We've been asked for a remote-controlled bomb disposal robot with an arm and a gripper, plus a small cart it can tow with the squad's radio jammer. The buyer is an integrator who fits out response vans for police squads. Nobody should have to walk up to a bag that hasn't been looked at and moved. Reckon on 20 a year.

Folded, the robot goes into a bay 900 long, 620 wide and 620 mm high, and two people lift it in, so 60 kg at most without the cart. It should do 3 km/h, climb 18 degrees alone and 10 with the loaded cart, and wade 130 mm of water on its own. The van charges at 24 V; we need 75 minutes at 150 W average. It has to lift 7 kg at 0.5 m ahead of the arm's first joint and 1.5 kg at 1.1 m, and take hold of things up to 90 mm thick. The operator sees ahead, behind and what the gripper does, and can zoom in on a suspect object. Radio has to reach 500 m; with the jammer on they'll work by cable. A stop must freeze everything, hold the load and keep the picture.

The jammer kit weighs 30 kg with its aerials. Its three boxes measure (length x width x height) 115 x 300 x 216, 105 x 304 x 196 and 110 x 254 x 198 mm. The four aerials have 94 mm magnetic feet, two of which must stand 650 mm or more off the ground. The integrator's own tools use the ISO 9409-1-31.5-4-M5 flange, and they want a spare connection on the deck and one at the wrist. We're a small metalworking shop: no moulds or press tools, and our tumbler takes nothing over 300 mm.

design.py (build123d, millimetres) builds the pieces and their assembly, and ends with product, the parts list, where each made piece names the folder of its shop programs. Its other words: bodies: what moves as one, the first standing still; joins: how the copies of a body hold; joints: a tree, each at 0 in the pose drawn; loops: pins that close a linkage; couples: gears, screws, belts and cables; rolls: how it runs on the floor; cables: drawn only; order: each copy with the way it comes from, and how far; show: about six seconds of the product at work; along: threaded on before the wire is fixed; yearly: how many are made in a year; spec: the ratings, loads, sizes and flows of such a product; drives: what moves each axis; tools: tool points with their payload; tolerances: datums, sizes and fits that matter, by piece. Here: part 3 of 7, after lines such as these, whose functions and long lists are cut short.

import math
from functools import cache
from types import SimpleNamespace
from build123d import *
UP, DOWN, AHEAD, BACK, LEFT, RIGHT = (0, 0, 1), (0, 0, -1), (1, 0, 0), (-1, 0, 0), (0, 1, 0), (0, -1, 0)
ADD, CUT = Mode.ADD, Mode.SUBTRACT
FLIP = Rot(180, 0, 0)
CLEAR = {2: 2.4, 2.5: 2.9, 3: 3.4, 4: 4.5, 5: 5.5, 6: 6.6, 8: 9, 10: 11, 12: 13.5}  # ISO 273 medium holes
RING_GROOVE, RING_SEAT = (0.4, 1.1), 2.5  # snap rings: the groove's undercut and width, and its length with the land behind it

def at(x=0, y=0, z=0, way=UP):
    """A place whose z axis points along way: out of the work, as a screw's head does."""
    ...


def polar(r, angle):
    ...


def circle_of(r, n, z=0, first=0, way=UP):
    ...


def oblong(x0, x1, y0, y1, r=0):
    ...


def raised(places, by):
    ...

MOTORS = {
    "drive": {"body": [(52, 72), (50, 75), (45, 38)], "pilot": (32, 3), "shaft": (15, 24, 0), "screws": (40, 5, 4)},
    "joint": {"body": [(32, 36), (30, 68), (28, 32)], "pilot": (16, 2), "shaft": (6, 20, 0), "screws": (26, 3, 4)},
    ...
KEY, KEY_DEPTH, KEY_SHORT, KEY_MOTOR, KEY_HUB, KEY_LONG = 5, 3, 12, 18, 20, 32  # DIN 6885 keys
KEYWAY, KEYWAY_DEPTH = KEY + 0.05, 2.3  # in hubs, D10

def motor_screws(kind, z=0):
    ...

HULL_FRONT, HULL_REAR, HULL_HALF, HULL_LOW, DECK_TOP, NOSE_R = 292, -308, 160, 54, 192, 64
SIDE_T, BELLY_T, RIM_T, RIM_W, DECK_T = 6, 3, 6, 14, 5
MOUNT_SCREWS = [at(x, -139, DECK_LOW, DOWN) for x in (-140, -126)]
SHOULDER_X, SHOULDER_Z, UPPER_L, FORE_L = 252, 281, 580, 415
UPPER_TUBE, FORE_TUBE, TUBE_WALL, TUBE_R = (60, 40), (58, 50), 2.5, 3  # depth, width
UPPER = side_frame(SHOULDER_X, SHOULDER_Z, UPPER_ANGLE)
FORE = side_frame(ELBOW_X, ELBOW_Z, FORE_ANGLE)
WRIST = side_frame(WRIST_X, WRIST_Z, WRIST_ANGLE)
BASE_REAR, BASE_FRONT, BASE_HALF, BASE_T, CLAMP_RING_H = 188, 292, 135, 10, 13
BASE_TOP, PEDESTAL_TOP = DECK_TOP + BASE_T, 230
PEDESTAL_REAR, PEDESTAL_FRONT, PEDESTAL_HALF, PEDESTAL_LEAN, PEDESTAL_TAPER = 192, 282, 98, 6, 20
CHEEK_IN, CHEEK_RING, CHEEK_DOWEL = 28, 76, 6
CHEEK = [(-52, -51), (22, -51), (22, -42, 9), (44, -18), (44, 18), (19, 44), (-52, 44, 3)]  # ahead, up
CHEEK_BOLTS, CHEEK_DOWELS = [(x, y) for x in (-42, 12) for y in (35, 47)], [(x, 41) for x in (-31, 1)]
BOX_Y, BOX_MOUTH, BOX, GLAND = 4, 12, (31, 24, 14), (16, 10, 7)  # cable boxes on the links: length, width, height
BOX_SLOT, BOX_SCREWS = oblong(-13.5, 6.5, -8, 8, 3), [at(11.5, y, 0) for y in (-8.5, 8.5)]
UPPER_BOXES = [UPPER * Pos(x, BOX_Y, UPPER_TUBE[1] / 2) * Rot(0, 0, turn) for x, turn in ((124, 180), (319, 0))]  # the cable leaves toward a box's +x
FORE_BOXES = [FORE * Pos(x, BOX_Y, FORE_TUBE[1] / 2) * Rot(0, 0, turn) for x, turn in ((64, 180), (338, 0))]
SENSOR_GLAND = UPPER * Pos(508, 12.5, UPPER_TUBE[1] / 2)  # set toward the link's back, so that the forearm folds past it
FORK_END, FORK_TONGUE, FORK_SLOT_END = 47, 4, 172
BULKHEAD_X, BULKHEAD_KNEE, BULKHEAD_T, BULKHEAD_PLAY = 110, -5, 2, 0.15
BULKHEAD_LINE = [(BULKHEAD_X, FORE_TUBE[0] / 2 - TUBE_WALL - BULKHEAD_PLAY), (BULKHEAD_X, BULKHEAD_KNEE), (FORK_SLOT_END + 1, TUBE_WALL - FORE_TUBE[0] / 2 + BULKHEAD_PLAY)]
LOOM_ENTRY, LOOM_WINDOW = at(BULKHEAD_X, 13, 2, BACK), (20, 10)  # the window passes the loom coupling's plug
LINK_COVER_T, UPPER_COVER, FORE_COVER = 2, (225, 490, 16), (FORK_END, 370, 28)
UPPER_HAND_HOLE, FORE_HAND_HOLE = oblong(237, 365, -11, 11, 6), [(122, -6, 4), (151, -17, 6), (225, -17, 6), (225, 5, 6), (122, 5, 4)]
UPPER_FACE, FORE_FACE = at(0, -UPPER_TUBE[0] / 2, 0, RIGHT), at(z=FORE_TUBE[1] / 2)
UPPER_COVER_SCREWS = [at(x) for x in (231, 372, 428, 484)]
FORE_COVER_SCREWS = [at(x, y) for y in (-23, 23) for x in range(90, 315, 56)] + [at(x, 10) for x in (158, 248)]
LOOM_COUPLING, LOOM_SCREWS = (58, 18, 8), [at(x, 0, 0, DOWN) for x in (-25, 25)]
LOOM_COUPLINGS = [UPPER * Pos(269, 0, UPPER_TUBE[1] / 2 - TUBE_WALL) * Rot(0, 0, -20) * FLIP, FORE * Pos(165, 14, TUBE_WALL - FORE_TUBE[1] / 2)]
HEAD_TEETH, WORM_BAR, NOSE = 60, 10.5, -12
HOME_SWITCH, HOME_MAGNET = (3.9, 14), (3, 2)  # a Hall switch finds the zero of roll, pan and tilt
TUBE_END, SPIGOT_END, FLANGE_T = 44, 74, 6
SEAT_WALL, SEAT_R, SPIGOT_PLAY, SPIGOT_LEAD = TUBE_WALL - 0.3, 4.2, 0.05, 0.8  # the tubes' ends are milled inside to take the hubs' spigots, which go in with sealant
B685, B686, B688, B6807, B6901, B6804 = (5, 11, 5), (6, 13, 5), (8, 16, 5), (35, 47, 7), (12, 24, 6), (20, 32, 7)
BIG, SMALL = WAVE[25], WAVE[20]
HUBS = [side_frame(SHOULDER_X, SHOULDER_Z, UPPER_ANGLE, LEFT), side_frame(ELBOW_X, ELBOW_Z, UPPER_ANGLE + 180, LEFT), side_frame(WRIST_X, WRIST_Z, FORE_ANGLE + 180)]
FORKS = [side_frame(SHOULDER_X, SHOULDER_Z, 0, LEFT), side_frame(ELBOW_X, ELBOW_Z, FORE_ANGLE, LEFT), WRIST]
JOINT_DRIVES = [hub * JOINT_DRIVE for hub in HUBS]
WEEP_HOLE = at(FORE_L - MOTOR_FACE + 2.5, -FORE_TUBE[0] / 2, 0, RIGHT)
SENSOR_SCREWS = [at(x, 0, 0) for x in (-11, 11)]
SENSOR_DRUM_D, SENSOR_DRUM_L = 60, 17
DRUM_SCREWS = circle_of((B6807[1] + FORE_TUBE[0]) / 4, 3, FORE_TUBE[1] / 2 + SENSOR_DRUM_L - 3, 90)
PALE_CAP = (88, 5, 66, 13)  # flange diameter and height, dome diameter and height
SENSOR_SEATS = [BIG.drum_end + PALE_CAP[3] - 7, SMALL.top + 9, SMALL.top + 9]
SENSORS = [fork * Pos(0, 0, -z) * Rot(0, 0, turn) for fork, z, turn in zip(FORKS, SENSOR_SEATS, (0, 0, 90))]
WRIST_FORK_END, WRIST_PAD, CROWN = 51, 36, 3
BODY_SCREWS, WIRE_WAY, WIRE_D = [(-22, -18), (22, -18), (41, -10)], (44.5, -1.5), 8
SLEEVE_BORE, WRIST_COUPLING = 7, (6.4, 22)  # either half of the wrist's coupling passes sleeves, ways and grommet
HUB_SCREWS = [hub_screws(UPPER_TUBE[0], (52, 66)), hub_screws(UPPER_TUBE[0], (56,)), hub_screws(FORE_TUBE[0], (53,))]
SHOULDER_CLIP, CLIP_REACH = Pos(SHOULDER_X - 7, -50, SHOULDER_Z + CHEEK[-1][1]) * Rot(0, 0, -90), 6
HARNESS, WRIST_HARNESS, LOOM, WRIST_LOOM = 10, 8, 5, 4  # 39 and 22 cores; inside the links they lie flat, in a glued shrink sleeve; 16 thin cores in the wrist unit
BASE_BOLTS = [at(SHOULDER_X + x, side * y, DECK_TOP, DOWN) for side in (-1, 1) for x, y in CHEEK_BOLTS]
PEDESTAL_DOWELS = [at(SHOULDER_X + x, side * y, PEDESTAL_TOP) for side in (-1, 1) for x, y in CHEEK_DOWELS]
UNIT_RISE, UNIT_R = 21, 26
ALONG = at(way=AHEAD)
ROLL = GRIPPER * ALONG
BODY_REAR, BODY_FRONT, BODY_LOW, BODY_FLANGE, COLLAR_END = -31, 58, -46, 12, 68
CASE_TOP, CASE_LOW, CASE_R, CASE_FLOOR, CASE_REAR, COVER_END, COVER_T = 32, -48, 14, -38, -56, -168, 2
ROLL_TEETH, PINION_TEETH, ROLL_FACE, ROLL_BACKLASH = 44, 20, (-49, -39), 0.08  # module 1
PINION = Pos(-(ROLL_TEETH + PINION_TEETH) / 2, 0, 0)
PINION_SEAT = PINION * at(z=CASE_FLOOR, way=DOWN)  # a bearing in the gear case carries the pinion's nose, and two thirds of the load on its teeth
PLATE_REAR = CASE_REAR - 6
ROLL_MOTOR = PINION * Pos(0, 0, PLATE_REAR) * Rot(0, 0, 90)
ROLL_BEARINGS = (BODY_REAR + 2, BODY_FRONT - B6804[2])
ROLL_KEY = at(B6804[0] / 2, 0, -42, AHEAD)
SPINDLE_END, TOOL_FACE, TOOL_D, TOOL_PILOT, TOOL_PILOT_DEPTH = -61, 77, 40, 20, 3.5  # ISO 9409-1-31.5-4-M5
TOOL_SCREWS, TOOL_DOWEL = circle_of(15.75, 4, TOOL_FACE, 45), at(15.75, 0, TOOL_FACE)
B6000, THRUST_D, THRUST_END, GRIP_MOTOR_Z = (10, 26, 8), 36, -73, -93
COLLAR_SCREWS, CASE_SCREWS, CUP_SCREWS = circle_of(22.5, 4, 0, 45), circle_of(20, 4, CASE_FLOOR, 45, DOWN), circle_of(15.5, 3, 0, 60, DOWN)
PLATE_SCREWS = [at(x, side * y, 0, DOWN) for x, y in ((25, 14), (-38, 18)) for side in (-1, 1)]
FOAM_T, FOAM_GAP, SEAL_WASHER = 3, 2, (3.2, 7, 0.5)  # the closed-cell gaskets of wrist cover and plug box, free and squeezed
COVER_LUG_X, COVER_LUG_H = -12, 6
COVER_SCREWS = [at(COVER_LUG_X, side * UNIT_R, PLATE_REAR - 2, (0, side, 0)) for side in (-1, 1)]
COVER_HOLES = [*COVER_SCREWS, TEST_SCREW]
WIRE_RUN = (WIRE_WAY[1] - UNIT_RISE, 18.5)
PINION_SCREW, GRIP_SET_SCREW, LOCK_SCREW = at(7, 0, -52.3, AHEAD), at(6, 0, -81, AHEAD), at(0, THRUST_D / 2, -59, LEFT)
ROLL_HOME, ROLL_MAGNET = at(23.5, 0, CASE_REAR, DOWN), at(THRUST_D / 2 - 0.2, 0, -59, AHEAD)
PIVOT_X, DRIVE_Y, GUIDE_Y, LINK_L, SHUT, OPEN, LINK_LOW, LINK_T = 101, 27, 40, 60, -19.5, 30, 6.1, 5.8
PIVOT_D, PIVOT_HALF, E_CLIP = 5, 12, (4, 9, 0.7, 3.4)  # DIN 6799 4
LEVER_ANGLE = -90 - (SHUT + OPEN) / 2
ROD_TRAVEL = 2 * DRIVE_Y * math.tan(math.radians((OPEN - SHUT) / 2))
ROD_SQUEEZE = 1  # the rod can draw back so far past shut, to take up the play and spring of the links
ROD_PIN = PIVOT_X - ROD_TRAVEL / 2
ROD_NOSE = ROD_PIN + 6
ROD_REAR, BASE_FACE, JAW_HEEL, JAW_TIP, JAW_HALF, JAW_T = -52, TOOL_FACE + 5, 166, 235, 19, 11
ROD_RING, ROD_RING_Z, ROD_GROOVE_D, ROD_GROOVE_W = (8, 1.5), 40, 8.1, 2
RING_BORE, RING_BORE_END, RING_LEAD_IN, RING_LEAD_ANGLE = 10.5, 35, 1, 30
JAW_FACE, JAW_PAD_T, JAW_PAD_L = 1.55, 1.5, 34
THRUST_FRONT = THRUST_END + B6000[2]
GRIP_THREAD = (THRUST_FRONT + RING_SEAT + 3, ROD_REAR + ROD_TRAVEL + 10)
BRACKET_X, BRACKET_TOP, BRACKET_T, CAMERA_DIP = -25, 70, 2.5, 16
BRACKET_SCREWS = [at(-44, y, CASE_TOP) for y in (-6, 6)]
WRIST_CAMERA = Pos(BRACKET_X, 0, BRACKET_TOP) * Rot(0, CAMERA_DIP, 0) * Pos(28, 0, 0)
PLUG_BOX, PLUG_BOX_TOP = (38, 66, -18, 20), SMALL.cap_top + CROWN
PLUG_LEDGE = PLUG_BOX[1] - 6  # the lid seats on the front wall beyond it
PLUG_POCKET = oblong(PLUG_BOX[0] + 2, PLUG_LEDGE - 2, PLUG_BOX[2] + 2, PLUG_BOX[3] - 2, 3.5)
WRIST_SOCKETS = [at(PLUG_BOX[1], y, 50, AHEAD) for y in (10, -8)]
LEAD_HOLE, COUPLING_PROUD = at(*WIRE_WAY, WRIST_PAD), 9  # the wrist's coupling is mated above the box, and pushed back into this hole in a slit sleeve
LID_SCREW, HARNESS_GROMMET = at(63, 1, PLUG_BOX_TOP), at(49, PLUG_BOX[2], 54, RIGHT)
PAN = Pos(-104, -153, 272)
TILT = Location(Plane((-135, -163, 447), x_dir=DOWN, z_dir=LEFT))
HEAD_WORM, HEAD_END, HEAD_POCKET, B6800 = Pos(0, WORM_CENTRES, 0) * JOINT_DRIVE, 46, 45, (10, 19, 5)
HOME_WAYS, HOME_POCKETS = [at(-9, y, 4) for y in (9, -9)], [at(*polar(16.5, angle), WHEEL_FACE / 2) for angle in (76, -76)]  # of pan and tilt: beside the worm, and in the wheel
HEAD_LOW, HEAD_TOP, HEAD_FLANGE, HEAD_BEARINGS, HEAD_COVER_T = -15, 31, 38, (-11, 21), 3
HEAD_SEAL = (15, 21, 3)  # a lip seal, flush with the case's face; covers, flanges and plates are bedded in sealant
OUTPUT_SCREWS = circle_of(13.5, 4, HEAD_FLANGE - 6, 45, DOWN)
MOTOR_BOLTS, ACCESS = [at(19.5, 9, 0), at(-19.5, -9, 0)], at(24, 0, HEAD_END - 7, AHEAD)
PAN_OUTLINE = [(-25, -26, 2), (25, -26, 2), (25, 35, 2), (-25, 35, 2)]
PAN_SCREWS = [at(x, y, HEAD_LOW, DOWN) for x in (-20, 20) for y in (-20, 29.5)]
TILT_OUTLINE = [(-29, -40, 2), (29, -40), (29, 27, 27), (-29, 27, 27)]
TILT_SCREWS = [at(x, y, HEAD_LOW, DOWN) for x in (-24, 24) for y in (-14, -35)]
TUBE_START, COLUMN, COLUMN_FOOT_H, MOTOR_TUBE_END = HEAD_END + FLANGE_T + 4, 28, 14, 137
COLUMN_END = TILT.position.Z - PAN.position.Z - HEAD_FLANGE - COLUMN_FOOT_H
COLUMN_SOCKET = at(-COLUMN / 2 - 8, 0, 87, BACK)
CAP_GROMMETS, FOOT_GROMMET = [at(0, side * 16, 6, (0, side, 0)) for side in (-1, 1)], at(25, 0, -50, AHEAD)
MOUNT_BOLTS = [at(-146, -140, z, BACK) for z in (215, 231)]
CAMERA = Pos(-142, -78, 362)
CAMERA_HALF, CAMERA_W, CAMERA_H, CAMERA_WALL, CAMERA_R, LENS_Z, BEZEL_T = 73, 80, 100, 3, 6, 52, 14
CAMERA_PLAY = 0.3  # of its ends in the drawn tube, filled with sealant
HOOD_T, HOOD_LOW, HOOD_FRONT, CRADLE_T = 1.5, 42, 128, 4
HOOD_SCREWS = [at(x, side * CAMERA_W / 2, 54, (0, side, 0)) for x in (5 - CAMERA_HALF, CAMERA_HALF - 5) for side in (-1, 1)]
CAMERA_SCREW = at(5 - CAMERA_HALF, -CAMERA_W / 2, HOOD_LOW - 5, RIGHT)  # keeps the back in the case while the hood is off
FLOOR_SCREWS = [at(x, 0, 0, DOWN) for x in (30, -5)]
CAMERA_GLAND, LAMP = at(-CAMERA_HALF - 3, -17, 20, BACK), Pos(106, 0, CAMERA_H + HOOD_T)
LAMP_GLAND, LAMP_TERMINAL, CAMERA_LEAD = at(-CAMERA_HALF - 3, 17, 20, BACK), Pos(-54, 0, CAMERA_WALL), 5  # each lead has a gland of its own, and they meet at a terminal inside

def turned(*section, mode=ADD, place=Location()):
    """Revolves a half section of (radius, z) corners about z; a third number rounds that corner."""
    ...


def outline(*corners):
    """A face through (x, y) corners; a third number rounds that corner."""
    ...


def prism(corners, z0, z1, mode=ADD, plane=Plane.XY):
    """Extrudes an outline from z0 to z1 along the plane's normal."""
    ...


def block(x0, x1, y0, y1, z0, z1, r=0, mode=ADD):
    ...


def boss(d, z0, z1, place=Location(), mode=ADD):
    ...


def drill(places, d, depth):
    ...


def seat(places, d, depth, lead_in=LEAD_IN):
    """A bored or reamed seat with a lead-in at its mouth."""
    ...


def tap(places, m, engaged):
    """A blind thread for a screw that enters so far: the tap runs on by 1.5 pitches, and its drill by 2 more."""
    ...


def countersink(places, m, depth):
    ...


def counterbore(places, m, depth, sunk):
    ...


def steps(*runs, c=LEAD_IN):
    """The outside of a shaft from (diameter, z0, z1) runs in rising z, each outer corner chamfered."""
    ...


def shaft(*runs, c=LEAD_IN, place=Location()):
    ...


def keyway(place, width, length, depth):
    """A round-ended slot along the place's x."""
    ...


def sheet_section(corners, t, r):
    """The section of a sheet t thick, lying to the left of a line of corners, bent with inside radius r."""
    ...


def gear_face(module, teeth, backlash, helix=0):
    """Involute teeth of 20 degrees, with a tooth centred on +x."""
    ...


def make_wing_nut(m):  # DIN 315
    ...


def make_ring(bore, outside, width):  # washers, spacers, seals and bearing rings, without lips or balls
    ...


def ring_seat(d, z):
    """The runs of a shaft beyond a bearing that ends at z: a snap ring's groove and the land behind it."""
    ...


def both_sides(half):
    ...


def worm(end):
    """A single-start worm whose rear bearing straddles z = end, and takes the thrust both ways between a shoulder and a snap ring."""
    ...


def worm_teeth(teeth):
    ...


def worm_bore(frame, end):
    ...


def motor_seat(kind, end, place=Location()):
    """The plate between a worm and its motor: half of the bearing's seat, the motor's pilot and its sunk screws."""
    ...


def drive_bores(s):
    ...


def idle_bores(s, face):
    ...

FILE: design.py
@cache
def make_pedestal():
    with BuildPart() as pedestal:
        prism([(PEDESTAL_REAR, BASE_TOP), (PEDESTAL_FRONT, BASE_TOP), (PEDESTAL_FRONT - PEDESTAL_LEAN, PEDESTAL_TOP), (PEDESTAL_REAR, PEDESTAL_TOP)], -PEDESTAL_HALF, PEDESTAL_HALF, plane=Plane.XZ)
        prism([(-PEDESTAL_HALF, BASE_TOP), (PEDESTAL_HALF, BASE_TOP), (PEDESTAL_HALF - PEDESTAL_TAPER, PEDESTAL_TOP), (PEDESTAL_TAPER - PEDESTAL_HALF, PEDESTAL_TOP)], 0, 2 * BASE_FRONT, Mode.INTERSECT, Plane.YZ)
        drill([at(PEDESTAL_FRONT + 9, -56, PEDESTAL_TOP)], 26, PEDESTAL_TOP - BASE_TOP)  # scallop
        drill(raised(BASE_BOLTS, -BASE_T), CLEAR[6], PEDESTAL_TOP - BASE_TOP)
        seat(PEDESTAL_DOWELS, CHEEK_DOWEL, 8)
        for y0, y1 in ((-74, -54), (-28, 28), (54, 74)):  # pockets from below
            block(PEDESTAL_REAR + 6, PEDESTAL_FRONT - 14, y0, y1, BASE_TOP, PEDESTAL_TOP - 5, 7, CUT)
    return pedestal.part


def cheek(side):
    """The blank of a shoulder cheek in the joint's frame (y points down), on the gear's side or the other."""
    prism([(c[0], -c[1], *c[2:]) for c in CHEEK], side * CHEEK_IN, side * BIG.drum_end)
    boss(CHEEK_RING, side * (BIG.half + 0.5), side * CHEEK_IN)
    tap([at(x, SHOULDER_Z - PEDESTAL_TOP, side * z, LEFT) for x, z in CHEEK_BOLTS], 6, 8.5)
    seat([at(x, SHOULDER_Z - PEDESTAL_TOP, side * z, LEFT) for x, z in CHEEK_DOWELS], CHEEK_DOWEL, 9)


@cache
def make_drive_cheek():
    with BuildPart() as part:
        cheek(1)
        drive_bores(BIG)
    return part.part


@cache
def make_idle_cheek():
    with BuildPart() as part:
        cheek(-1)
        idle_bores(BIG, BIG.top)
        seat([at(z=-BIG.drum_end, way=DOWN)], PALE_CAP[2], BIG.drum_end - BIG.top)
        tap([FLIP * p for p in raised(PALE_CAP_SCREWS, BIG.drum_end)], 3, 7)
        tap([FORKS[0].inverse() * SHOULDER_CLIP], 4, 4.8)
    return part.part


PALE_CAP_SCREWS, PALE_CAP_LEAD = circle_of(39, 4, 0, 15), Pos(-11, -17, 0)


@cache
def make_shoulder_cap():
    flange_d, flange_t, dome_d, height = PALE_CAP
    floor = SENSOR_SEATS[0] - BIG.drum_end
    with BuildPart() as cap:
        turned((0, floor), (dome_d / 2 - 3, floor, 1), (dome_d / 2 - 3, -2), (dome_d / 2 - 0.5, -2), (dome_d / 2 - 0.05, -1.5), (dome_d / 2 - 0.05, 0), (flange_d / 2, 0), (flange_d / 2, flange_t, 1),
               (dome_d / 2, flange_t, 1), (dome_d / 2, height, 5), (0, height))
        counterbore(raised(PALE_CAP_SCREWS, flange_t), 3, flange_t, 1.5)
        tap([p * FLIP for p in raised(SENSOR_SCREWS, floor)], 2.5, 4.2)
        drill([PALE_CAP_LEAD * Pos(0, 0, height)], 5, height - floor)
    return cap.part


@cache
def make_stud_ring():
    with BuildPart() as ring:
        shaft((30, 0, CLAMP_RING_H), c=1)
        boss(CLEAR[8], 0, CLAMP_RING_H, mode=CUT)
    return ring.part


# ---- Links ----
def box_tube(section, x0, x1):
    y, z = section[0] / 2, section[1] / 2
    prism(oblong(-y, y, -z, z, TUBE_R), x0, x1, plane=Plane.YZ)
    prism(oblong(TUBE_WALL - y, y - TUBE_WALL, TUBE_WALL - z, z - TUBE_WALL, TUBE_R - TUBE_WALL), x0, x1, CUT, Plane.YZ)


def link_details(frame, section, hubs, boxes, coupling):
    """The seats and screw holes for a link's hubs, cable boxes and loom coupling."""
    y, z = (size / 2 - SEAT_WALL for size in section)
    for k in hubs:
        prism(oblong(-y, y, -z, z, SEAT_R), TUBE_END, SPIGOT_END + 1, CUT, Plane(frame.inverse() * JOINT_DRIVES[k]))
        drill([frame.inverse() * HUBS[k] * p for p in HUB_SCREWS[k]], CLEAR[5], TUBE_WALL)
    for box in boxes:
        prism(BOX_SLOT, -TUBE_WALL - 1, 1, CUT, Plane(frame.inverse() * box))
        drill([frame.inverse() * box * p for p in BOX_SCREWS], 2.5, TUBE_WALL)
    countersink([frame.inverse() * coupling * p for p in raised(LOOM_SCREWS, TUBE_WALL)], 2.5, TUBE_WALL)


@cache
def make_upper_arm():
    with BuildPart() as tube:
        box_tube(UPPER_TUBE, TUBE_END, UPPER_L - TUBE_END)
        link_details(UPPER, UPPER_TUBE, (0, 1), UPPER_BOXES, LOOM_COUPLINGS[0])
        keyway(UPPER.inverse() * SENSOR_GLAND, 6, 12, TUBE_WALL)
        prism(UPPER_HAND_HOLE, -TUBE_WALL, 0, CUT, Plane(UPPER_FACE))
        drill([UPPER_FACE * p for p in UPPER_COVER_SCREWS], 2.5, TUBE_WALL)
    return tube.part


@cache
def make_forearm():
    with BuildPart() as tube:
        box_tube(FORE_TUBE, FORK_END, FORE_L - TUBE_END)
        prism(oblong(0, FORK_SLOT_END, -21.5, 21.5, 8), FORE_TUBE[0] / 2 - 2 * TUBE_WALL, FORE_TUBE[0], CUT, Plane.XZ)  # the upper arm folds into this slot
        link_details(FORE, FORE_TUBE, (2,), FORE_BOXES, LOOM_COUPLINGS[1])
        prism(FORE_HAND_HOLE, -TUBE_WALL, 0, CUT, Plane(FORE_FACE))
        drill([FORE_FACE * p for p in FORE_COVER_SCREWS], 2.5, TUBE_WALL)
        drill([WEEP_HOLE], 3, TUBE_WALL)
    return tube.part


def loom_window(rim=0):
    length, width = (size / 2 + rim for size in LOOM_WINDOW)
    return oblong(-length, length, -width, width, 2 + rim)


@cache
def make_forearm_bulkhead():
    half = FORE_TUBE[1] / 2 - TUBE_WALL - BULKHEAD_PLAY
    with BuildPart() as bulkhead:
        prism(sheet_section(BULKHEAD_LINE, BULKHEAD_T, BULKHEAD_T), -half, half)
        prism(loom_window(), -BULKHEAD_T, 0, CUT, Plane(LOOM_ENTRY))
    return bulkhead.part


@cache
def make_bulkhead_grommet():
    with BuildPart() as grommet:
        prism(loom_window(), -BULKHEAD_T - 2, 0)
        prism(loom_window(1.5), 0, 2)
        drill([at(z=2)], LOOM, BULKHEAD_T + 4)
    return grommet.part


def link_cover(x0, x1, half, screws):  # bedded in sealant
    block(x0, x1, -half, half, 0, LINK_COVER_T, 3)
    countersink(raised(screws, LINK_COVER_T), 2.5, LINK_COVER_T)


@cache
def make_upper_arm_cover():
    with BuildPart() as cover:
        link_cover(*UPPER_COVER, UPPER_COVER_SCREWS)
    return cover.part


@cache
def make_forearm_cover():  # notched round the cable boxes
    with BuildPart() as cover:
        link_cover(*FORE_COVER, FORE_COVER_SCREWS)
        for box in FORE_BOXES:
            prism(oblong(-BOX[0] / 2 - 0.5, 2 * BOX[0], -BOX[1] / 2 - 0.5, BOX[1] / 2 + 0.5, 1.5), -1, LINK_COVER_T + 1, CUT, Plane((FORE * FORE_FACE).inverse() * box))
    return cover.part


@cache
def make_loom_coupling():  # socket and plug together, standing on z = 0
    length, width, height = LOOM_COUPLING
    with BuildPart() as coupling:
        block(-length / 2, length / 2, -4, 4, 0, 4.5, 3)
        block(-16, 16, -width / 2, width / 2, 0, height, 1)
        drill(LOOM_SCREWS, 2.5, 4.5)
    return coupling.part


@cache
def make_elbow_fork():  # y points down; a tongue sets it in the forearm, and its seats are bored after welding
    depth, half = FORE_TUBE[0] / 2, FORE_TUBE[1] / 2
    with BuildPart() as fork:
        boss(2 * depth, -half, half)
        block(0, FORK_END, -depth, depth, -half, half)
        y, z = depth - TUBE_WALL - 0.3, half - TUBE_WALL - 0.3
        prism(oblong(-y, y, -z, z, 1), FORK_END, FORK_END + FORK_TONGUE, plane=Plane.YZ)
        boss(SMALL.outside + 3, half, SMALL.drum_end)
        block(-50, 26, -50, 50, -SMALL.half - 0.5, SMALL.half + 0.5, mode=CUT)
        prism(oblong(5 - depth, 50, -SMALL.half - 0.5, SMALL.half + 0.5, 3), 26, 30, CUT, Plane.YZ)
        prism(oblong(5 - depth, 50, -21, 21, 3), 30, FORK_END + FORK_TONGUE, CUT, Plane.YZ)
        drive_bores(SMALL)
        idle_bores(SMALL, half)
        drill([FLIP * p * Pos(0, 0, 3 - SENSOR_DRUM_L) for p in DRUM_SCREWS], 2.5, half - SMALL.half - 0.5)
    return fork.part


@cache
def make_sensor_drum():
    face = FORE_TUBE[1] / 2
    end = face + SENSOR_DRUM_L
    with BuildPart() as drum:
        shaft((B6807[1] - 0.05, face - 1.8, face), (SENSOR_DRUM_D, face, end), c=0.5)
        boss(B6807[1] - 4, 0, SENSOR_SEATS[1], mode=CUT)
        block(-18, 18, -12, 12, end, end + 2, 9)
        boss(14, end + 2, end + 5)
        drill(raised(SENSOR_SCREWS, end + 2), 2.5, end + 2 - SENSOR_SEATS[1])
        counterbore(raised(DRUM_SCREWS, 3), 2.5, SENSOR_DRUM_L, 3)
        drill([at(0, -SENSOR_DRUM_D / 2, face + 6.5, RIGHT)], 4, 11)  # the sensor's lead
    return drum.part


@cache
def make_wrist_fork():
    web = [(0, -30), (WRIST_FORK_END, -14, 4), (WRIST_FORK_END, 18, 4), (0, 30)]
    with BuildPart() as fork:
        boss(SMALL.outside + 3, SMALL.half + 0.5, SMALL.drum_end)
        with BuildSketch(Plane.XY.offset(-WRIST_PAD)) as blend:
            Circle(SMALL.outside / 2 + 1.5)
            add(outline(*web))
            fillet([v for v in blend.vertices() if 20 < v.X < 35], 9)
        extrude(amount=2 * WRIST_PAD)
        block(-50, 31, -50, 50, -SMALL.half - 0.5, SMALL.half + 0.5, mode=CUT)
        drive_bores(SMALL)
        idle_bores(SMALL, WRIST_PAD)
        tap([at(x, y, -WRIST_PAD, DOWN) for x, y in BODY_SCREWS], 5, 9)
        tap(raised(PLUG_BOX_SCREWS, WRIST_PAD), 3, 6)
        drill([at(*WIRE_WAY, WRIST_PAD)], WIRE_D, 2 * WRIST_PAD)
    return fork.part


PLUG_BOX_SCREWS = [at(44.5, y) for y in (-9, 10)]


@cache
def make_cable_box():  # screwed on over the laid harness
    length, width, height = BOX
    with BuildPart() as box:
        block(-length / 2, length / 2, -width / 2, width / 2, 0, height, 1.5)
        prism(BOX_SLOT, 0, BOX_MOUTH, CUT)
        block(0, length, -BOX_MOUTH / 2, BOX_MOUTH / 2, 0, BOX_MOUTH, mode=CUT)
        countersink(raised(BOX_SCREWS, height), 2.5, height)
    return box.part


@cache
def make_cable_bush(d):  # grips the harness in a cable box's mouth, and keeps it off the slot's edges
    with BuildPart() as bush:
        block(BOX[0] / 2 - 6, BOX[0] / 2, -BOX_MOUTH / 2, BOX_MOUTH / 2, 0, BOX_MOUTH)
        drill([at(BOX[0] / 2, 0, BOX_MOUTH / 2, AHEAD)], d, 6)
    return bush.part


@cache
def make_lead_box():  # filled with sealant round its lead
    length, width, height = GLAND
    with BuildPart() as box:
        block(-length / 2, length / 2, -width / 2, width / 2, 0, height, 1.5)
        block(2 - length / 2, length / 2 - 2, 2 - width / 2, width / 2 - 2, 0, height - 2, 2.2, CUT)
        block(0, length, -2.5, 2.5, 0, height - 2, mode=CUT)
    return box.part


CAP_FRAME = FORKS[0] * FLIP * Pos(0, 0, BIG.drum_end)
HUB_NAMES = ["Shoulder hub-1", "Elbow hub-1", "Wrist hub-1"]

def case_outline(inset=0):
    return oblong(CASE_LOW + inset, CASE_TOP - inset, inset - UNIT_R, UNIT_R - inset, CASE_R - inset)


def to_roll(places):
    return [ALONG.inverse() * place for place in places]


@cache
def make_wrist_body():
    sensor = ROLL.inverse() * SENSORS[2]
    with BuildPart() as body:
        boss(2 * UNIT_R, BODY_REAR, BODY_FRONT)
        prism([polar(UNIT_R, 60), (UNIT_R * math.tan(math.radians(15)), UNIT_R), (BODY_LOW, UNIT_R), (BODY_LOW, UNIT_R - BODY_FLANGE), (-UNIT_R, UNIT_R - BODY_FLANGE), (-UNIT_R, -UNIT_R, 9), (0, -UNIT_R)], BODY_REAR, BODY_FRONT)
        boss(B6807[1] - 0.05, -2, 0, sensor)
        seat([at(z=BODY_FRONT)], B6804[1], BODY_FRONT - BODY_REAR)
        tap(raised(COLLAR_SCREWS, BODY_FRONT), 2.5, 5)
        tap(raised(CASE_SCREWS, CASE_FLOOR - BODY_REAR), 3, 9)
        tap([sensor * screw for screw in SENSOR_SCREWS], 2.5, 4.2)
        drill([ROLL.inverse() * WRIST * at(x, y, -WRIST_PAD) for x, y in BODY_SCREWS], CLEAR[5], BODY_FLANGE)
        drill([at(*WIRE_RUN, BODY_REAR, DOWN)], WIRE_D, WIRE_WAY[0] - BODY_REAR + 4)
        keyway(at(WIRE_RUN[0], UNIT_R, WIRE_WAY[0] - 7.5, LEFT) * Rot(0, 0, 90), SLEEVE_BORE, 22, 8)  # the loom's plug comes out here, before the unit is bedded in sealant on the fork
        drill([at(WIRE_RUN[0], UNIT_R + 2, -12, LEFT)], 4, UNIT_R + 2 - WIRE_RUN[1])  # the sensor's lead
    return body.part


@cache
def make_bearing_sleeve():
    with BuildPart() as sleeve:
        shaft((B6804[1] - 0.05, ROLL_BEARINGS[0] + B6804[2], ROLL_BEARINGS[1]))
        boss(28, BODY_REAR, BODY_FRONT, mode=CUT)
    return sleeve.part


@cache
def make_wrist_collar():
    with BuildPart() as collar:
        shaft((2 * UNIT_R, BODY_FRONT, COLLAR_END), c=0.8)
        boss(28, BODY_FRONT, COLLAR_END, mode=CUT)
        seat([at(z=COLLAR_END)], 35, 7)
        counterbore(raised(COLLAR_SCREWS, COLLAR_END), 2.5, COLLAR_END - BODY_FRONT, 3)
    return collar.part


@cache
def make_gear_case():
    with BuildPart() as case:
        prism(case_outline(), CASE_REAR, BODY_REAR)
        boss(B6804[1] - 0.04, BODY_REAR, ROLL_BEARINGS[0])
        boss(28, CASE_REAR, 0, mode=CUT)
        boss(ROLL_TEETH + 4, CASE_REAR, CASE_FLOOR, mode=CUT)
        boss(PINION_TEETH + 5, CASE_REAR, CASE_FLOOR, PINION, CUT)
        seat([PINION_SEAT], B6800[1], B6800[2])
        drill([PINION_SEAT], 16, B6800[2] + 0.5)
        countersink(CASE_SCREWS, 3, BODY_REAR - CASE_FLOOR)
        tap(raised(PLATE_SCREWS, -CASE_REAR), 3, 6)
        tap(to_roll(BRACKET_SCREWS), 3, 5.5)
        drill([at(*WIRE_RUN, BODY_REAR)], WIRE_D, BODY_REAR - CASE_REAR)
    return case.part


@cache
def make_roll_motor_plate():
    edge = UNIT_R - COVER_T - 0.15
    with BuildPart() as plate:
        prism(case_outline(UNIT_R - edge), PLATE_REAR, CASE_REAR)
        block(COVER_LUG_X - 4, COVER_LUG_X + 4, -edge, edge, PLATE_REAR - COVER_LUG_H, PLATE_REAR)  # lugs for the cover's screws
        block(-UNIT_R, 0, 8.5 - edge, edge - 8.5, PLATE_REAR - COVER_LUG_H, PLATE_REAR, mode=CUT)
        boss(THRUST_D + 1, PLATE_REAR - COVER_LUG_H, CASE_REAR, mode=CUT)
        boss(MOTORS["roll"]["pilot"][0] + 0.05, 0, 6, ROLL_MOTOR, CUT)
        countersink([ROLL_MOTOR * screw for screw in motor_screws("roll", 6)], 3, 6)
        drill(raised(PLATE_SCREWS, -PLATE_REAR), CLEAR[3], 6)
        drill([at(*WIRE_RUN, CASE_REAR)], WIRE_D, 6)
        drill([ROLL_HOME * FLIP], 4, 6)
        tap(raised(COVER_SCREWS, edge - UNIT_R), 3, 5.4)
    return plate.part


@cache
def make_wrist_cover():
    with BuildPart() as cover:
        prism(case_outline(), COVER_END, CASE_REAR - FOAM_GAP)
        prism(case_outline(COVER_T), COVER_END, CASE_REAR, CUT)
        drill(COVER_HOLES, CLEAR[3], COVER_T)
    return cover.part


@cache
def make_wrist_gasket():  # lies round the motor plate, between the cover's rim and the gear case
    with BuildPart() as gasket:
        prism(case_outline(), 0, FOAM_T)
        prism(case_outline(COVER_T + 0.15), 0, FOAM_T, CUT)
    return gasket.part


@cache
def make_wrist_cover_end():
    with BuildPart() as end:
        prism(case_outline(), 0, 3)
    return end.part


@cache
def make_roll_spindle():
    mouth = TOOL_FACE - TOOL_PILOT_DEPTH
    with BuildPart() as spindle:
        shaft((B6804[0], SPINDLE_END, ROLL_FACE[0] - 2), (18.4, ROLL_FACE[0] - 2, ROLL_FACE[0]), (B6804[0], ROLL_FACE[0], ROLL_BEARINGS[0] + 8), (19.5, ROLL_BEARINGS[0] + 8, ROLL_BEARINGS[1] - 1),
              (B6804[0], ROLL_BEARINGS[1] - 1, BODY_FRONT), (23.5, BODY_FRONT, BODY_FRONT + 2), (25, BODY_FRONT + 2, COLLAR_END + 1), (TOOL_D, COLLAR_END + 1, TOOL_FACE))
        boss(10.1, SPINDLE_END, TOOL_FACE, mode=CUT)
        seat([at(z=TOOL_FACE)], TOOL_PILOT, TOOL_PILOT_DEPTH)
        turned((0, RING_BORE_END - 1), (5, RING_BORE_END - 1), (RING_BORE / 2, RING_BORE_END), (RING_BORE / 2, mouth - RING_LEAD_IN),
               (RING_BORE / 2 + RING_LEAD_IN * math.tan(math.radians(RING_LEAD_ANGLE)), mouth), (0, mouth), mode=CUT)
        keyway(ROLL_KEY, KEY, KEY_SHORT, KEY_DEPTH)
        drill(TOOL_SCREWS + [TOOL_DOWEL], 5, TOOL_FACE - COLLAR_END - 1)
    return spindle.part


@cache
def make_roll_gear():
    with BuildPart() as gear:
        extrude(Pos(0, 0, ROLL_FACE[0]) * gear_face(1, ROLL_TEETH, ROLL_BACKLASH), ROLL_FACE[1] - ROLL_FACE[0], dir=UP)
        boss(27, ROLL_FACE[1], ROLL_BEARINGS[0] - 1)
        boss(23.5, ROLL_FACE[1], ROLL_BEARINGS[0])
        boss(B6804[0] + 0.02, ROLL_FACE[0], 0, mode=CUT)
        block(0, B6804[0] / 2 + KEYWAY_DEPTH, -KEYWAY / 2, KEYWAY / 2, ROLL_FACE[0], 0, mode=CUT)
    return gear.part


@cache
def make_roll_pinion():  # with a D bore
    d, _, flat = MOTORS["roll"]["shaft"]
    with BuildPart() as pinion:
        extrude(Pos(0, 0, ROLL_FACE[0]) * Rot(0, 0, 180 / PINION_TEETH) * gear_face(1, PINION_TEETH, ROLL_BACKLASH), ROLL_FACE[1] - ROLL_FACE[0], dir=UP)
        boss(13.4, CASE_REAR + 0.4, ROLL_FACE[0])
        shaft((12.5, ROLL_FACE[1] - 1, CASE_FLOOR), (B6800[0], CASE_FLOOR, CASE_FLOOR + B6800[2] - 0.3))
        with BuildSketch(Plane.XY.offset(CASE_REAR)):
            Circle(d / 2 + 0.01)
            add(outline(*oblong(flat + 0.02, d, -d, d)), mode=CUT)
        extrude(amount=-CASE_REAR, mode=CUT)
        drill([PINION_SCREW], 3, 7)
    return pinion.part


@cache
def make_thrust_housing():  # screwed on the spindle, M20 x 1: it sets the play of the roll bearings, and a set screw locks it
    with BuildPart() as housing:
        shaft((THRUST_D, THRUST_END, ROLL_FACE[0]))
        boss(B6804[0], THRUST_END, ROLL_FACE[0], mode=CUT)
        seat([at(z=THRUST_END, way=DOWN)], B6000[1], B6000[2])
        tap(raised(CUP_SCREWS, -THRUST_END), 2.5, 5)
        drill([LOCK_SCREW], 4, 9)
        boss(HOME_MAGNET[0] + 0.1, -HOME_MAGNET[1], 1, ROLL_MAGNET, CUT)
    return housing.part


@cache
def make_grip_motor_cup():
    with BuildPart() as cup:
        shaft((THRUST_D, GRIP_MOTOR_Z, THRUST_END))
        boss(23, GRIP_MOTOR_Z + 4, THRUST_END, mode=CUT)
        boss(MOTORS["small"]["pilot"][0] + 0.05, GRIP_MOTOR_Z, THRUST_END, mode=CUT)
        drill([Rot(0, 0, 90) * screw for screw in motor_screws("small", GRIP_MOTOR_Z + 4)], CLEAR[2], 4)
        drill(raised(CUP_SCREWS, -GRIP_MOTOR_Z), CLEAR[2.5], THRUST_END - GRIP_MOTOR_Z)
        drill([GRIP_SET_SCREW * Pos(0, 0, 12)], 4, 8)  # reaches the screw's set screw
    return cup.part


@cache
def make_grip_screw():  # M6
    with BuildPart() as screw:
        shaft((12, GRIP_MOTOR_Z + 5, THRUST_END), (B6000[0], THRUST_END, THRUST_FRONT), *ring_seat(B6000[0], THRUST_FRONT), (4.6, THRUST_FRONT + RING_SEAT, GRIP_THREAD[0]), (6, *GRIP_THREAD))
        drill([at(z=GRIP_MOTOR_Z + 5, way=DOWN)], 4.02, 15)
        drill([GRIP_SET_SCREW], 3, 6)
    return screw.part


@cache
def make_push_rod():  # its tapped end is the nut
    with BuildPart() as rod:
        shaft((10, ROD_REAR, 44), (7.95, 44, ROD_NOSE))
        turned(*oblong(ROD_GROOVE_D / 2, RING_BORE / 2, ROD_RING_Z - ROD_GROOVE_W / 2, ROD_RING_Z + ROD_GROOVE_W / 2), mode=CUT)
        tap([at(z=ROD_REAR, way=DOWN)], 6, ROD_TRAVEL + ROD_SQUEEZE + 10)
        drill([at(4, 0, ROD_PIN, AHEAD)], 4.02, 8)
        drill([at(z=ROD_NOSE)], 3, ROD_NOSE - ROD_PIN)  # a set screw holds the pin
    return rod.part


# ---- Gripper ----
@cache
def make_gripper_base():  # in GRIPPER
    nose = PIVOT_X + ROD_TRAVEL / 2 + 7
    with BuildPart() as base:
        turned((0, TOOL_FACE - 3), *steps((TOOL_PILOT - 0.03, TOOL_FACE - 3, TOOL_FACE), (TOOL_D, TOOL_FACE, BASE_FACE))[:-2], (TOOL_D / 2, BASE_FACE), (0, BASE_FACE), place=ALONG)
        prism(both_sides([(BASE_FACE, TOOL_D / 2 + 0.5), (PIVOT_X - 6, GUIDE_Y + 6, 6), (PIVOT_X + 6, GUIDE_Y + 6, 6), (PIVOT_X + 8, 12, 4), (nose, 8, 3)]), -6, 6)
        drill([ALONG * at(z=nose)], 8, nose - TOOL_FACE + 3)
        keyway(at(PIVOT_X - ROD_SQUEEZE / 2, 0, 6), 4.1, ROD_TRAVEL + ROD_SQUEEZE + 4.2, 12)
        drill([at(PIVOT_X, side * y, 6) for side in (-1, 1) for y in (DRIVE_Y, GUIDE_Y)], PIVOT_D, 12)
        drill([ALONG * place for place in raised(TOOL_SCREWS, BASE_FACE - TOOL_FACE)], CLEAR[5], BASE_FACE - TOOL_FACE)
        drill([ALONG * TOOL_DOWEL * Pos(0, 0, BASE_FACE - TOOL_FACE)], 5.1, BASE_FACE - TOOL_FACE)
    return base.part


def link_bar(length, width):
    with BuildSketch(Plane.XY.offset(LINK_LOW), mode=Mode.PRIVATE) as bar:
        with Locations((length / 2, 0)):
            SlotCenterToCenter(length, width)
    return bar.sketch


@cache
def make_guide_link():
    with BuildPart() as link:
        extrude(link_bar(LINK_L, 10), LINK_T)
        drill([at(x, 0, LINK_LOW + LINK_T) for x in (0, LINK_L)], PIVOT_D, LINK_T)
    return link.part


@cache
def make_drive_link():
    lever = Rot(0, 0, LEVER_ANGLE)
    with BuildPart() as link:
        extrude(link_bar(LINK_L, 10), LINK_T)
        extrude(lever * link_bar(DRIVE_Y + 3, 10), LINK_T)
        fillet(link.edges().filter_by(Axis.Z).sort_by_distance((5, -5, 9))[0], 4)
        drill([at(x, 0, LINK_LOW + LINK_T) for x in (0, LINK_L)], PIVOT_D, LINK_T)
        keyway(lever * Pos(DRIVE_Y + 1.5, 0, LINK_LOW + LINK_T), 4.06, 7.4, LINK_T)
    return link.part


@cache
def make_jaw():  # in GRIPPER, the one on the left
    x, drop = polar(LINK_L, SHUT)
    with BuildPart() as jaw:
        prism(both_sides([(JAW_HEEL, 13), (JAW_HEEL + 6, JAW_HALF), (JAW_TIP, JAW_HALF, 6)]), -JAW_T, -JAW_FACE, plane=Plane.XZ)
        prism([(PIVOT_X + x - 6, JAW_FACE), (JAW_HEEL + 2, JAW_FACE), (JAW_HEEL + 2, GUIDE_Y + drop + 6, 5), (PIVOT_X + x - 6, GUIDE_Y + drop + 6, 5)], -6, 6)
        prism(oblong(JAW_HEEL + 8, JAW_HEEL + 33, -6.5, 6.5, 3.5), -JAW_T, 0, CUT, Plane.XZ)
        prism(oblong(JAW_HEEL + 37, JAW_TIP - 4, -JAW_HALF + 4, JAW_HALF - 4, 3.5), -JAW_T, 1.5 - JAW_T, CUT, Plane.XZ)
        drill([at(PIVOT_X + x, y + drop, 6) for y in (DRIVE_Y, GUIDE_Y)], PIVOT_D, 12)
    return jaw.part


@cache
def make_jaw_pad():
    with BuildPart() as pad:
        prism(both_sides([(-JAW_PAD_L, JAW_HALF, 1), (0, JAW_HALF, 6)]), 0, JAW_PAD_T)
    return pad.part


@cache
def make_pivot_pin():  # headed, with a groove for its E-clip
    groove = -PIVOT_HALF - E_CLIP[2] - 0.05
    with BuildPart() as pin:
        shaft((PIVOT_D - 0.03, groove - 1.3, groove), (E_CLIP[0], groove, -PIVOT_HALF), (PIVOT_D - 0.03, -PIVOT_HALF, PIVOT_HALF), (8, PIVOT_HALF, PIVOT_HALF + 1.5), c=0.4)
    return pin.part


# ---- Wrist camera and plug box ----
CAMERA_BRACKET_LINE = [(CASE_REAR + 3, CASE_TOP + BRACKET_T), (BRACKET_X, CASE_TOP + BRACKET_T), (BRACKET_X, BRACKET_TOP), tuple(Vector(BRACKET_X, BRACKET_TOP) + Vector(polar(46, -CAMERA_DIP)))[:2]][::-1]


@cache
def make_camera_bracket():  # in GRIPPER
    with BuildPart() as bracket:
        prism(sheet_section(CAMERA_BRACKET_LINE, BRACKET_T, BRACKET_T), -13, 13, plane=Plane.XZ)
        prism(oblong(-7, 7, CASE_TOP + 10, BRACKET_TOP - 12, 2), BRACKET_X, BRACKET_X + BRACKET_T, CUT, Plane.YZ)
        drill(raised(BRACKET_SCREWS, BRACKET_T), CLEAR[3], BRACKET_T)
        drill([WRIST_CAMERA], CLEAR[5], BRACKET_T)
    return bracket.part


@cache
def make_wrist_camera():  # stands on z = 0 and looks along +x
    with BuildPart() as camera:
        prism(oblong(-21, 21, 0, 34, 4), -16, 16, plane=Plane.XZ)
        shaft((20, 21, 74), place=at(z=17, way=AHEAD))
        drill([at(74, 0, 17, AHEAD)], 17, 3)
        boss(10, 0, 6, at(-21, 0, 17, BACK))
        boss(11, 34, 39, Pos(12, 9, 0))
        for y, z in oblong(-12.5, 12.5, 7, 27):  # the screw heads of its front
            shaft((4, 21, 22.2), place=at(0, y, z, AHEAD))
        drill([at(way=DOWN)], 5, 10)
    return camera.part


@cache
def make_wing_screw(m, length):  # DIN 316
    with BuildPart() as screw:
        add(make_wing_nut(m))
        shaft((m, -length, 1.3 * m), c=0.1 * m)
        boss(m, 0, 1.3 * m)
    return screw.part


@cache
def make_plug_box():  # in WRIST; bedded in sealant on the fork
    x0, x1, y0, y1 = PLUG_BOX
    with BuildPart() as box:
        block(x0, x1, y0, y1, WRIST_PAD, PLUG_BOX_TOP, 2)
        prism(PLUG_POCKET, WRIST_PAD + 2, PLUG_BOX_TOP, CUT)
        block(x0, PLUG_LEDGE, y0, y1, PLUG_BOX_TOP - FOAM_GAP, PLUG_BOX_TOP, mode=CUT)  # the gasket's rebate
        drill(raised(PLUG_BOX_SCREWS, WRIST_PAD + 2), CLEAR[3], 2)
        drill([LEAD_HOLE * Pos(0, 0, 2)], WIRE_D, 2)
        drill(WRIST_SOCKETS, 12, 8)
        drill([HARNESS_GROMMET], 12, 2)
        tap([LID_SCREW], 3, 4)
    return box.part


@cache
def make_plug_box_gasket():
    with BuildPart() as gasket:
        block(PLUG_BOX[0], PLUG_LEDGE, *PLUG_BOX[2:], 0, FOAM_T, 2)
        prism(PLUG_POCKET, 0, FOAM_T, CUT)
    return gasket.part


@cache
def make_plug_box_lid():  # its tail lies on the gear cap
    x0, x1, y0, y1 = PLUG_BOX
    with BuildPart() as lid:
        prism([(-7, -7, 6.5), (x0, -7, 2), (x0, y0, 2), (x1 + 1, y0, 2), (x1 + 1, y1, 2), (x0, y1, 2), (x0, 7, 2), (-7, 7, 6.5)], 0, 2)
        drill([at(z=2)], CLEAR[4], 2)
        drill([LID_SCREW * Pos(0, 0, 2 - PLUG_BOX_TOP)], CLEAR[3], 2)
    return lid.part


@cache
def make_cable_clip(d, m):  # P-clip: its screw at the origin, the cable along y
    with BuildPart() as clip:
        block(-5, CLIP_REACH + d / 2, -4.5, 4.5, 0, 1.2)
        boss(d + 2.2, -4.5, 4.5, at(CLIP_REACH + d / 2, 0, d / 2 + 1.3, LEFT))
        boss(d, -5, 5, at(CLIP_REACH + d / 2, 0, d / 2 + 1.3, LEFT), CUT)
        boss(CLEAR[m], 0, 2, mode=CUT)
    return clip.part


WRIST_CLIP = WRIST * Pos(0, 0, PLUG_BOX_TOP + 2) * Rot(0, 0, 65)
GUIDE_BORE, SWIVEL_BUSH = 10, (4.2, 6, 2.5)  # the wrist's clip swivels on the pitch axis, and the harness slides through it


@cache
def make_head_worm():
    return worm(HEAD_END)


@cache
def make_head_wheel():  # with a D bore
    with BuildPart() as wheel:
        shaft((14, HEAD_BEARINGS[0] + B6800[2], -5), (18, -5, HEAD_BEARINGS[1] - 1), (15.5, HEAD_BEARINGS[1] - 1, HEAD_BEARINGS[1]))
        worm_teeth(HEAD_TEETH)
        with BuildSketch(Plane.XY.offset(HEAD_LOW)):
            Circle(B6901[0] / 2 + 0.01)
            add(outline(*oblong(5.1, 7, -7, 7)), mode=CUT)
        extrude(amount=HEAD_TOP - HEAD_LOW, mode=CUT)
        drill(HOME_POCKETS, HOME_MAGNET[0] + 0.1, HOME_MAGNET[1])
    return wheel.part


@cache
def make_head_shaft():  # hollow for the cable; M10 x 0.75 at its end
    low, high = HEAD_BEARINGS
    with BuildPart() as spindle:
        shaft((B6800[0], low - 6, low - 1.4), (8.7, low - 1.4, low + 0.8), (B6800[0], low + 0.8, low + B6800[2] + 0.3), (B6901[0], low + B6800[2] + 0.3, high + B6901[2]), (HEAD_SEAL[0], high + B6901[2], HEAD_FLANGE - 6), (38, HEAD_FLANGE - 6, HEAD_FLANGE))
        boss(6, low - 6, HEAD_FLANGE, mode=CUT)
        block(5.08, 7, -7, 7, low, high + 0.3, mode=CUT)
        countersink(OUTPUT_SCREWS, 4, 6)
    return spindle.part


def head_bores(worm_place, home_way, screws):
    seat([at(z=HEAD_LOW, way=DOWN)], HEAD_POCKET, 6 - HEAD_LOW)
    boss(B6901[1] + 3, 0, HEAD_BEARINGS[1] - 1, mode=CUT)
    boss(B6901[1], 0, HEAD_BEARINGS[1] + B6901[2], mode=CUT)
    boss(19, 0, HEAD_TOP, mode=CUT)
    seat([at(z=HEAD_TOP)], *HEAD_SEAL[1:])
    worm_bore(worm_place, HEAD_END)
    tap([worm_place * bolt for bolt in raised(MOTOR_BOLTS, HEAD_END)], 4, 6)
    drill([worm_place * ACCESS], 4, 24)  # reaches the worm's set screw
    boss(4, 0, HEAD_END - home_way.position.Z, worm_place * home_way, CUT)
    tap(screws, 3, 5)


@cache
def make_pan_case():
    y = HEAD_WORM.position.Y
    with BuildPart() as case:
        prism(PAN_OUTLINE, HEAD_LOW, HEAD_TOP)
        prism([(20, y - 32), (25, y - 32), (25, y - 24, 5.5), (HEAD_END, y - 24), (HEAD_END, y + 24), (32, y + 24), (17, 35, 7), (8, 35), (8, 30)], HEAD_LOW, -HEAD_LOW)
        head_bores(HEAD_WORM, HOME_WAYS[0], PAN_SCREWS)
    return case.part


@cache
def make_tilt_case():
    y = -HEAD_WORM.position.Y
    with BuildPart() as case:
        prism(TILT_OUTLINE, HEAD_LOW, HEAD_TOP)
        prism([(25, -40), (34, -40, 4), (38, y - 24), (HEAD_END, y - 24), (HEAD_END, 3.5, 3.5), (74, 3.5), (74, 13, 2), (56, 13), (36, -5, 3.2), (29, -5, 3.2), (29, 0), (25, 0)], HEAD_LOW, -HEAD_LOW)
        head_bores(FLIP * HEAD_WORM, HOME_WAYS[1], TILT_SCREWS)
    return case.part


def head_cover(outline_corners, screws):
    low = HEAD_BEARINGS[0]
    prism(outline_corners, HEAD_LOW - HEAD_COVER_T, HEAD_LOW)
    shaft((HEAD_POCKET - 0.04, HEAD_LOW, low + 2), (26, low + 2, low + B6800[2]))
    seat([at(z=low + B6800[2])], B6800[1], B6800[2])
    boss(16, low - 7.5, low, mode=CUT)
    drill(raised(screws, HEAD_COVER_T), CLEAR[3], HEAD_COVER_T)


@cache
def make_pan_foot():
    with BuildPart() as foot:
        block(-15, 25, -11, 20, -63, HEAD_LOW - HEAD_COVER_T, 2)
        head_cover(PAN_OUTLINE, PAN_SCREWS)
        boss(9, -55, 0, mode=CUT)
        drill([FOOT_GROMMET], 8, 25)
        tap([PAN.inverse() * bolt for bolt in raised(MOUNT_BOLTS, -27)], 5, 8)
    return foot.part


@cache
def make_tilt_cover():
    with BuildPart() as cover:
        shaft((36, HEAD_LOW - 9, HEAD_LOW), c=0.8)
        head_cover(TILT_OUTLINE, TILT_SCREWS)
    return cover.part


@cache
def make_head_motor_flange():  # in the worm's frame
    with BuildPart() as flange:
        block(-24, 24, HEAD_LOW, -HEAD_LOW, HEAD_END, HEAD_END + FLANGE_T, 2)
        motor_seat("head", HEAD_END)
        for way in HOME_WAYS:
            boss(4, 0, HEAD_END + FLANGE_T, way, CUT)
        drill(raised(MOTOR_BOLTS, HEAD_END + FLANGE_T), CLEAR[4], FLANGE_T)
    return flange.part


@cache
def make_tube_plate():
    with BuildPart() as plate:
        block(-24, 24, HEAD_LOW, -HEAD_LOW, 0, 4, 2)
        drill([at(z=4)], 23, 4)
        for way in HOME_WAYS:  # notches for the home switch's lead
            keyway(Rot(0, 0, math.degrees(math.atan2(way.position.Y, way.position.X))) * at(10, 0, 4), 4, 8, 4)
        drill(raised(MOTOR_BOLTS, 4), CLEAR[4], 4)
    return plate.part


@cache
def make_motor_tube():
    with BuildPart() as tube:
        add(make_ring(26, 30, MOTOR_TUBE_END - TUBE_START))
    return tube.part


@cache
def make_motor_tube_cap():
    with BuildPart() as cap:
        block(-16, 16, -16, 16, 0, 13, 2)
        boss(26, 0, 11, mode=CUT)
        drill(CAP_GROMMETS, 8, 5)
    return cap.part


@cache
def make_column():  # in the tilt worm's frame
    half = COLUMN / 2
    with BuildPart() as column:
        block(-half, half, -half, half, TUBE_START, COLUMN_END, 2.5)
        block(2 - half, half - 2, 2 - half, half - 2, TUBE_START, COLUMN_END, 0.5, CUT)
        drill([COLUMN_SOCKET * Pos(0, 0, -8)], 9, 2)
    return column.part


@cache
def make_socket_boss():  # M12 x 1
    with BuildPart() as ring:
        shaft((20, -8, 0), c=0.5)
        boss(12, -8, 0, mode=CUT)
    return ring.part


@cache
def make_column_foot():  # in PAN
    with BuildPart() as foot:
        prism([(-25, -27, 2), (13, -27, 2), (13, -18, 4), (21, -18, 2), (21, 20, 2), (-25, 20, 2)], HEAD_FLANGE, HEAD_FLANGE + COLUMN_FOOT_H)
        seat([at(0, -1.5, HEAD_FLANGE, DOWN)], 9.5, COLUMN_FOOT_H, 0.5)  # takes in the whole of the shaft's bore
        tap(raised(OUTPUT_SCREWS, -6), 4, 6)
    return foot.part


@cache
def make_head_mount():
    with BuildPart() as mount:
        block(-152, -112, -159, -125, DECK_TOP, DECK_TOP + 11, 2)
        block(-146, -119, -156, -128, DECK_TOP, 237, 2)
        tap(raised(MOUNT_SCREWS, -DECK_T), 5, 11)
        drill(MOUNT_BOLTS, CLEAR[5], 27)
    return mount.part


# ---- Main camera, in CAMERA ----
def camera_section(inset=0):
    return oblong(inset - CAMERA_W / 2, CAMERA_W / 2 - inset, inset, CAMERA_H - inset, CAMERA_R - inset)


CRADLE_FACE = (TILT * Pos(0, 0, HEAD_FLANGE)).position.Y - CAMERA.position.Y + CRADLE_T
CRADLE_LINE = [(14, 0), (CRADLE_FACE, 0), (CRADLE_FACE, 107)]
CRADLE_SCREWS = [CAMERA.inverse() * TILT * screw for screw in raised(OUTPUT_SCREWS, -6)]


@cache
def make_cradle():
    with BuildPart() as cradle:
        prism(sheet_section(CRADLE_LINE, CRADLE_T, CRADLE_T + 1), -15, 42, plane=Plane.YZ)
        drill(CRADLE_SCREWS, 4, CRADLE_T)
        drill(raised(FLOOR_SCREWS, CRADLE_T), CLEAR[5], CRADLE_T)
    return cradle.part


@cache
def make_camera_case():
    with BuildPart() as case:
        prism(camera_section(), -CAMERA_HALF, CAMERA_HALF, plane=Plane.YZ)
        prism(camera_section(CAMERA_WALL), -CAMERA_HALF, CAMERA_HALF, CUT, Plane.YZ)
        drill([*HOOD_SCREWS, CAMERA_SCREW], CLEAR[3], CAMERA_WALL)
        drill(FLOOR_SCREWS, CLEAR[5], CAMERA_WALL)
    return case.part


def camera_end(side, thickness):
    """A plug in the case's end, hollow from inside."""
    between = lambda a, b: sorted((side * (CAMERA_HALF + a), side * (CAMERA_HALF + b)))
    prism(camera_section(), *between(0, thickness), plane=Plane.YZ)
    prism(camera_section(CAMERA_WALL + CAMERA_PLAY), *between(-9, 0), plane=Plane.YZ)
    prism(oblong(-29, 29, 7, CAMERA_H - 7, 6.5), *between(-9, thickness - 3), CUT, Plane.YZ)
    tap(raised([p for p in [*HOOD_SCREWS, CAMERA_SCREW] if p.position.X * side > 0], -CAMERA_WALL - CAMERA_PLAY), 3, 6.2)


WINDOW = at(CAMERA_HALF + BEZEL_T, 0, LENS_Z, AHEAD)


@cache
def make_camera_bezel():
    with BuildPart() as bezel:
        camera_end(1, BEZEL_T)
        prism(oblong(-24, 24, LENS_Z - 24, LENS_Z + 26, 4), CAMERA_HALF, CAMERA_HALF + BEZEL_T, CUT, Plane.YZ)
    return bezel.part


@cache
def make_camera_back():
    with BuildPart() as back:
        camera_end(-1, 3)
        drill([CAMERA_GLAND, LAMP_GLAND], 12.2, 3)
    return back.part


@cache
def make_window():
    with BuildPart() as pane:
        block(-29, 29, -28, 28, -5, -3, 6)
    return pane.part


@cache
def make_zoom_camera():  # stands on z = 0
    with BuildPart() as camera:
        block(-45, 40, -25, 25, 0, LENS_Z + 26, 3)
        shaft((46, 40, 76), place=at(z=LENS_Z - CAMERA_WALL, way=AHEAD))
        drill([at(76, 0, LENS_Z - CAMERA_WALL, AHEAD)], 38, 4)
        drill(FLOOR_SCREWS, 5, 12)
    return camera.part


HOOD_LINE = [(-CAMERA_W / 2, HOOD_LOW), (-CAMERA_W / 2, CAMERA_H), (CAMERA_W / 2, CAMERA_H), (CAMERA_W / 2, HOOD_LOW)]
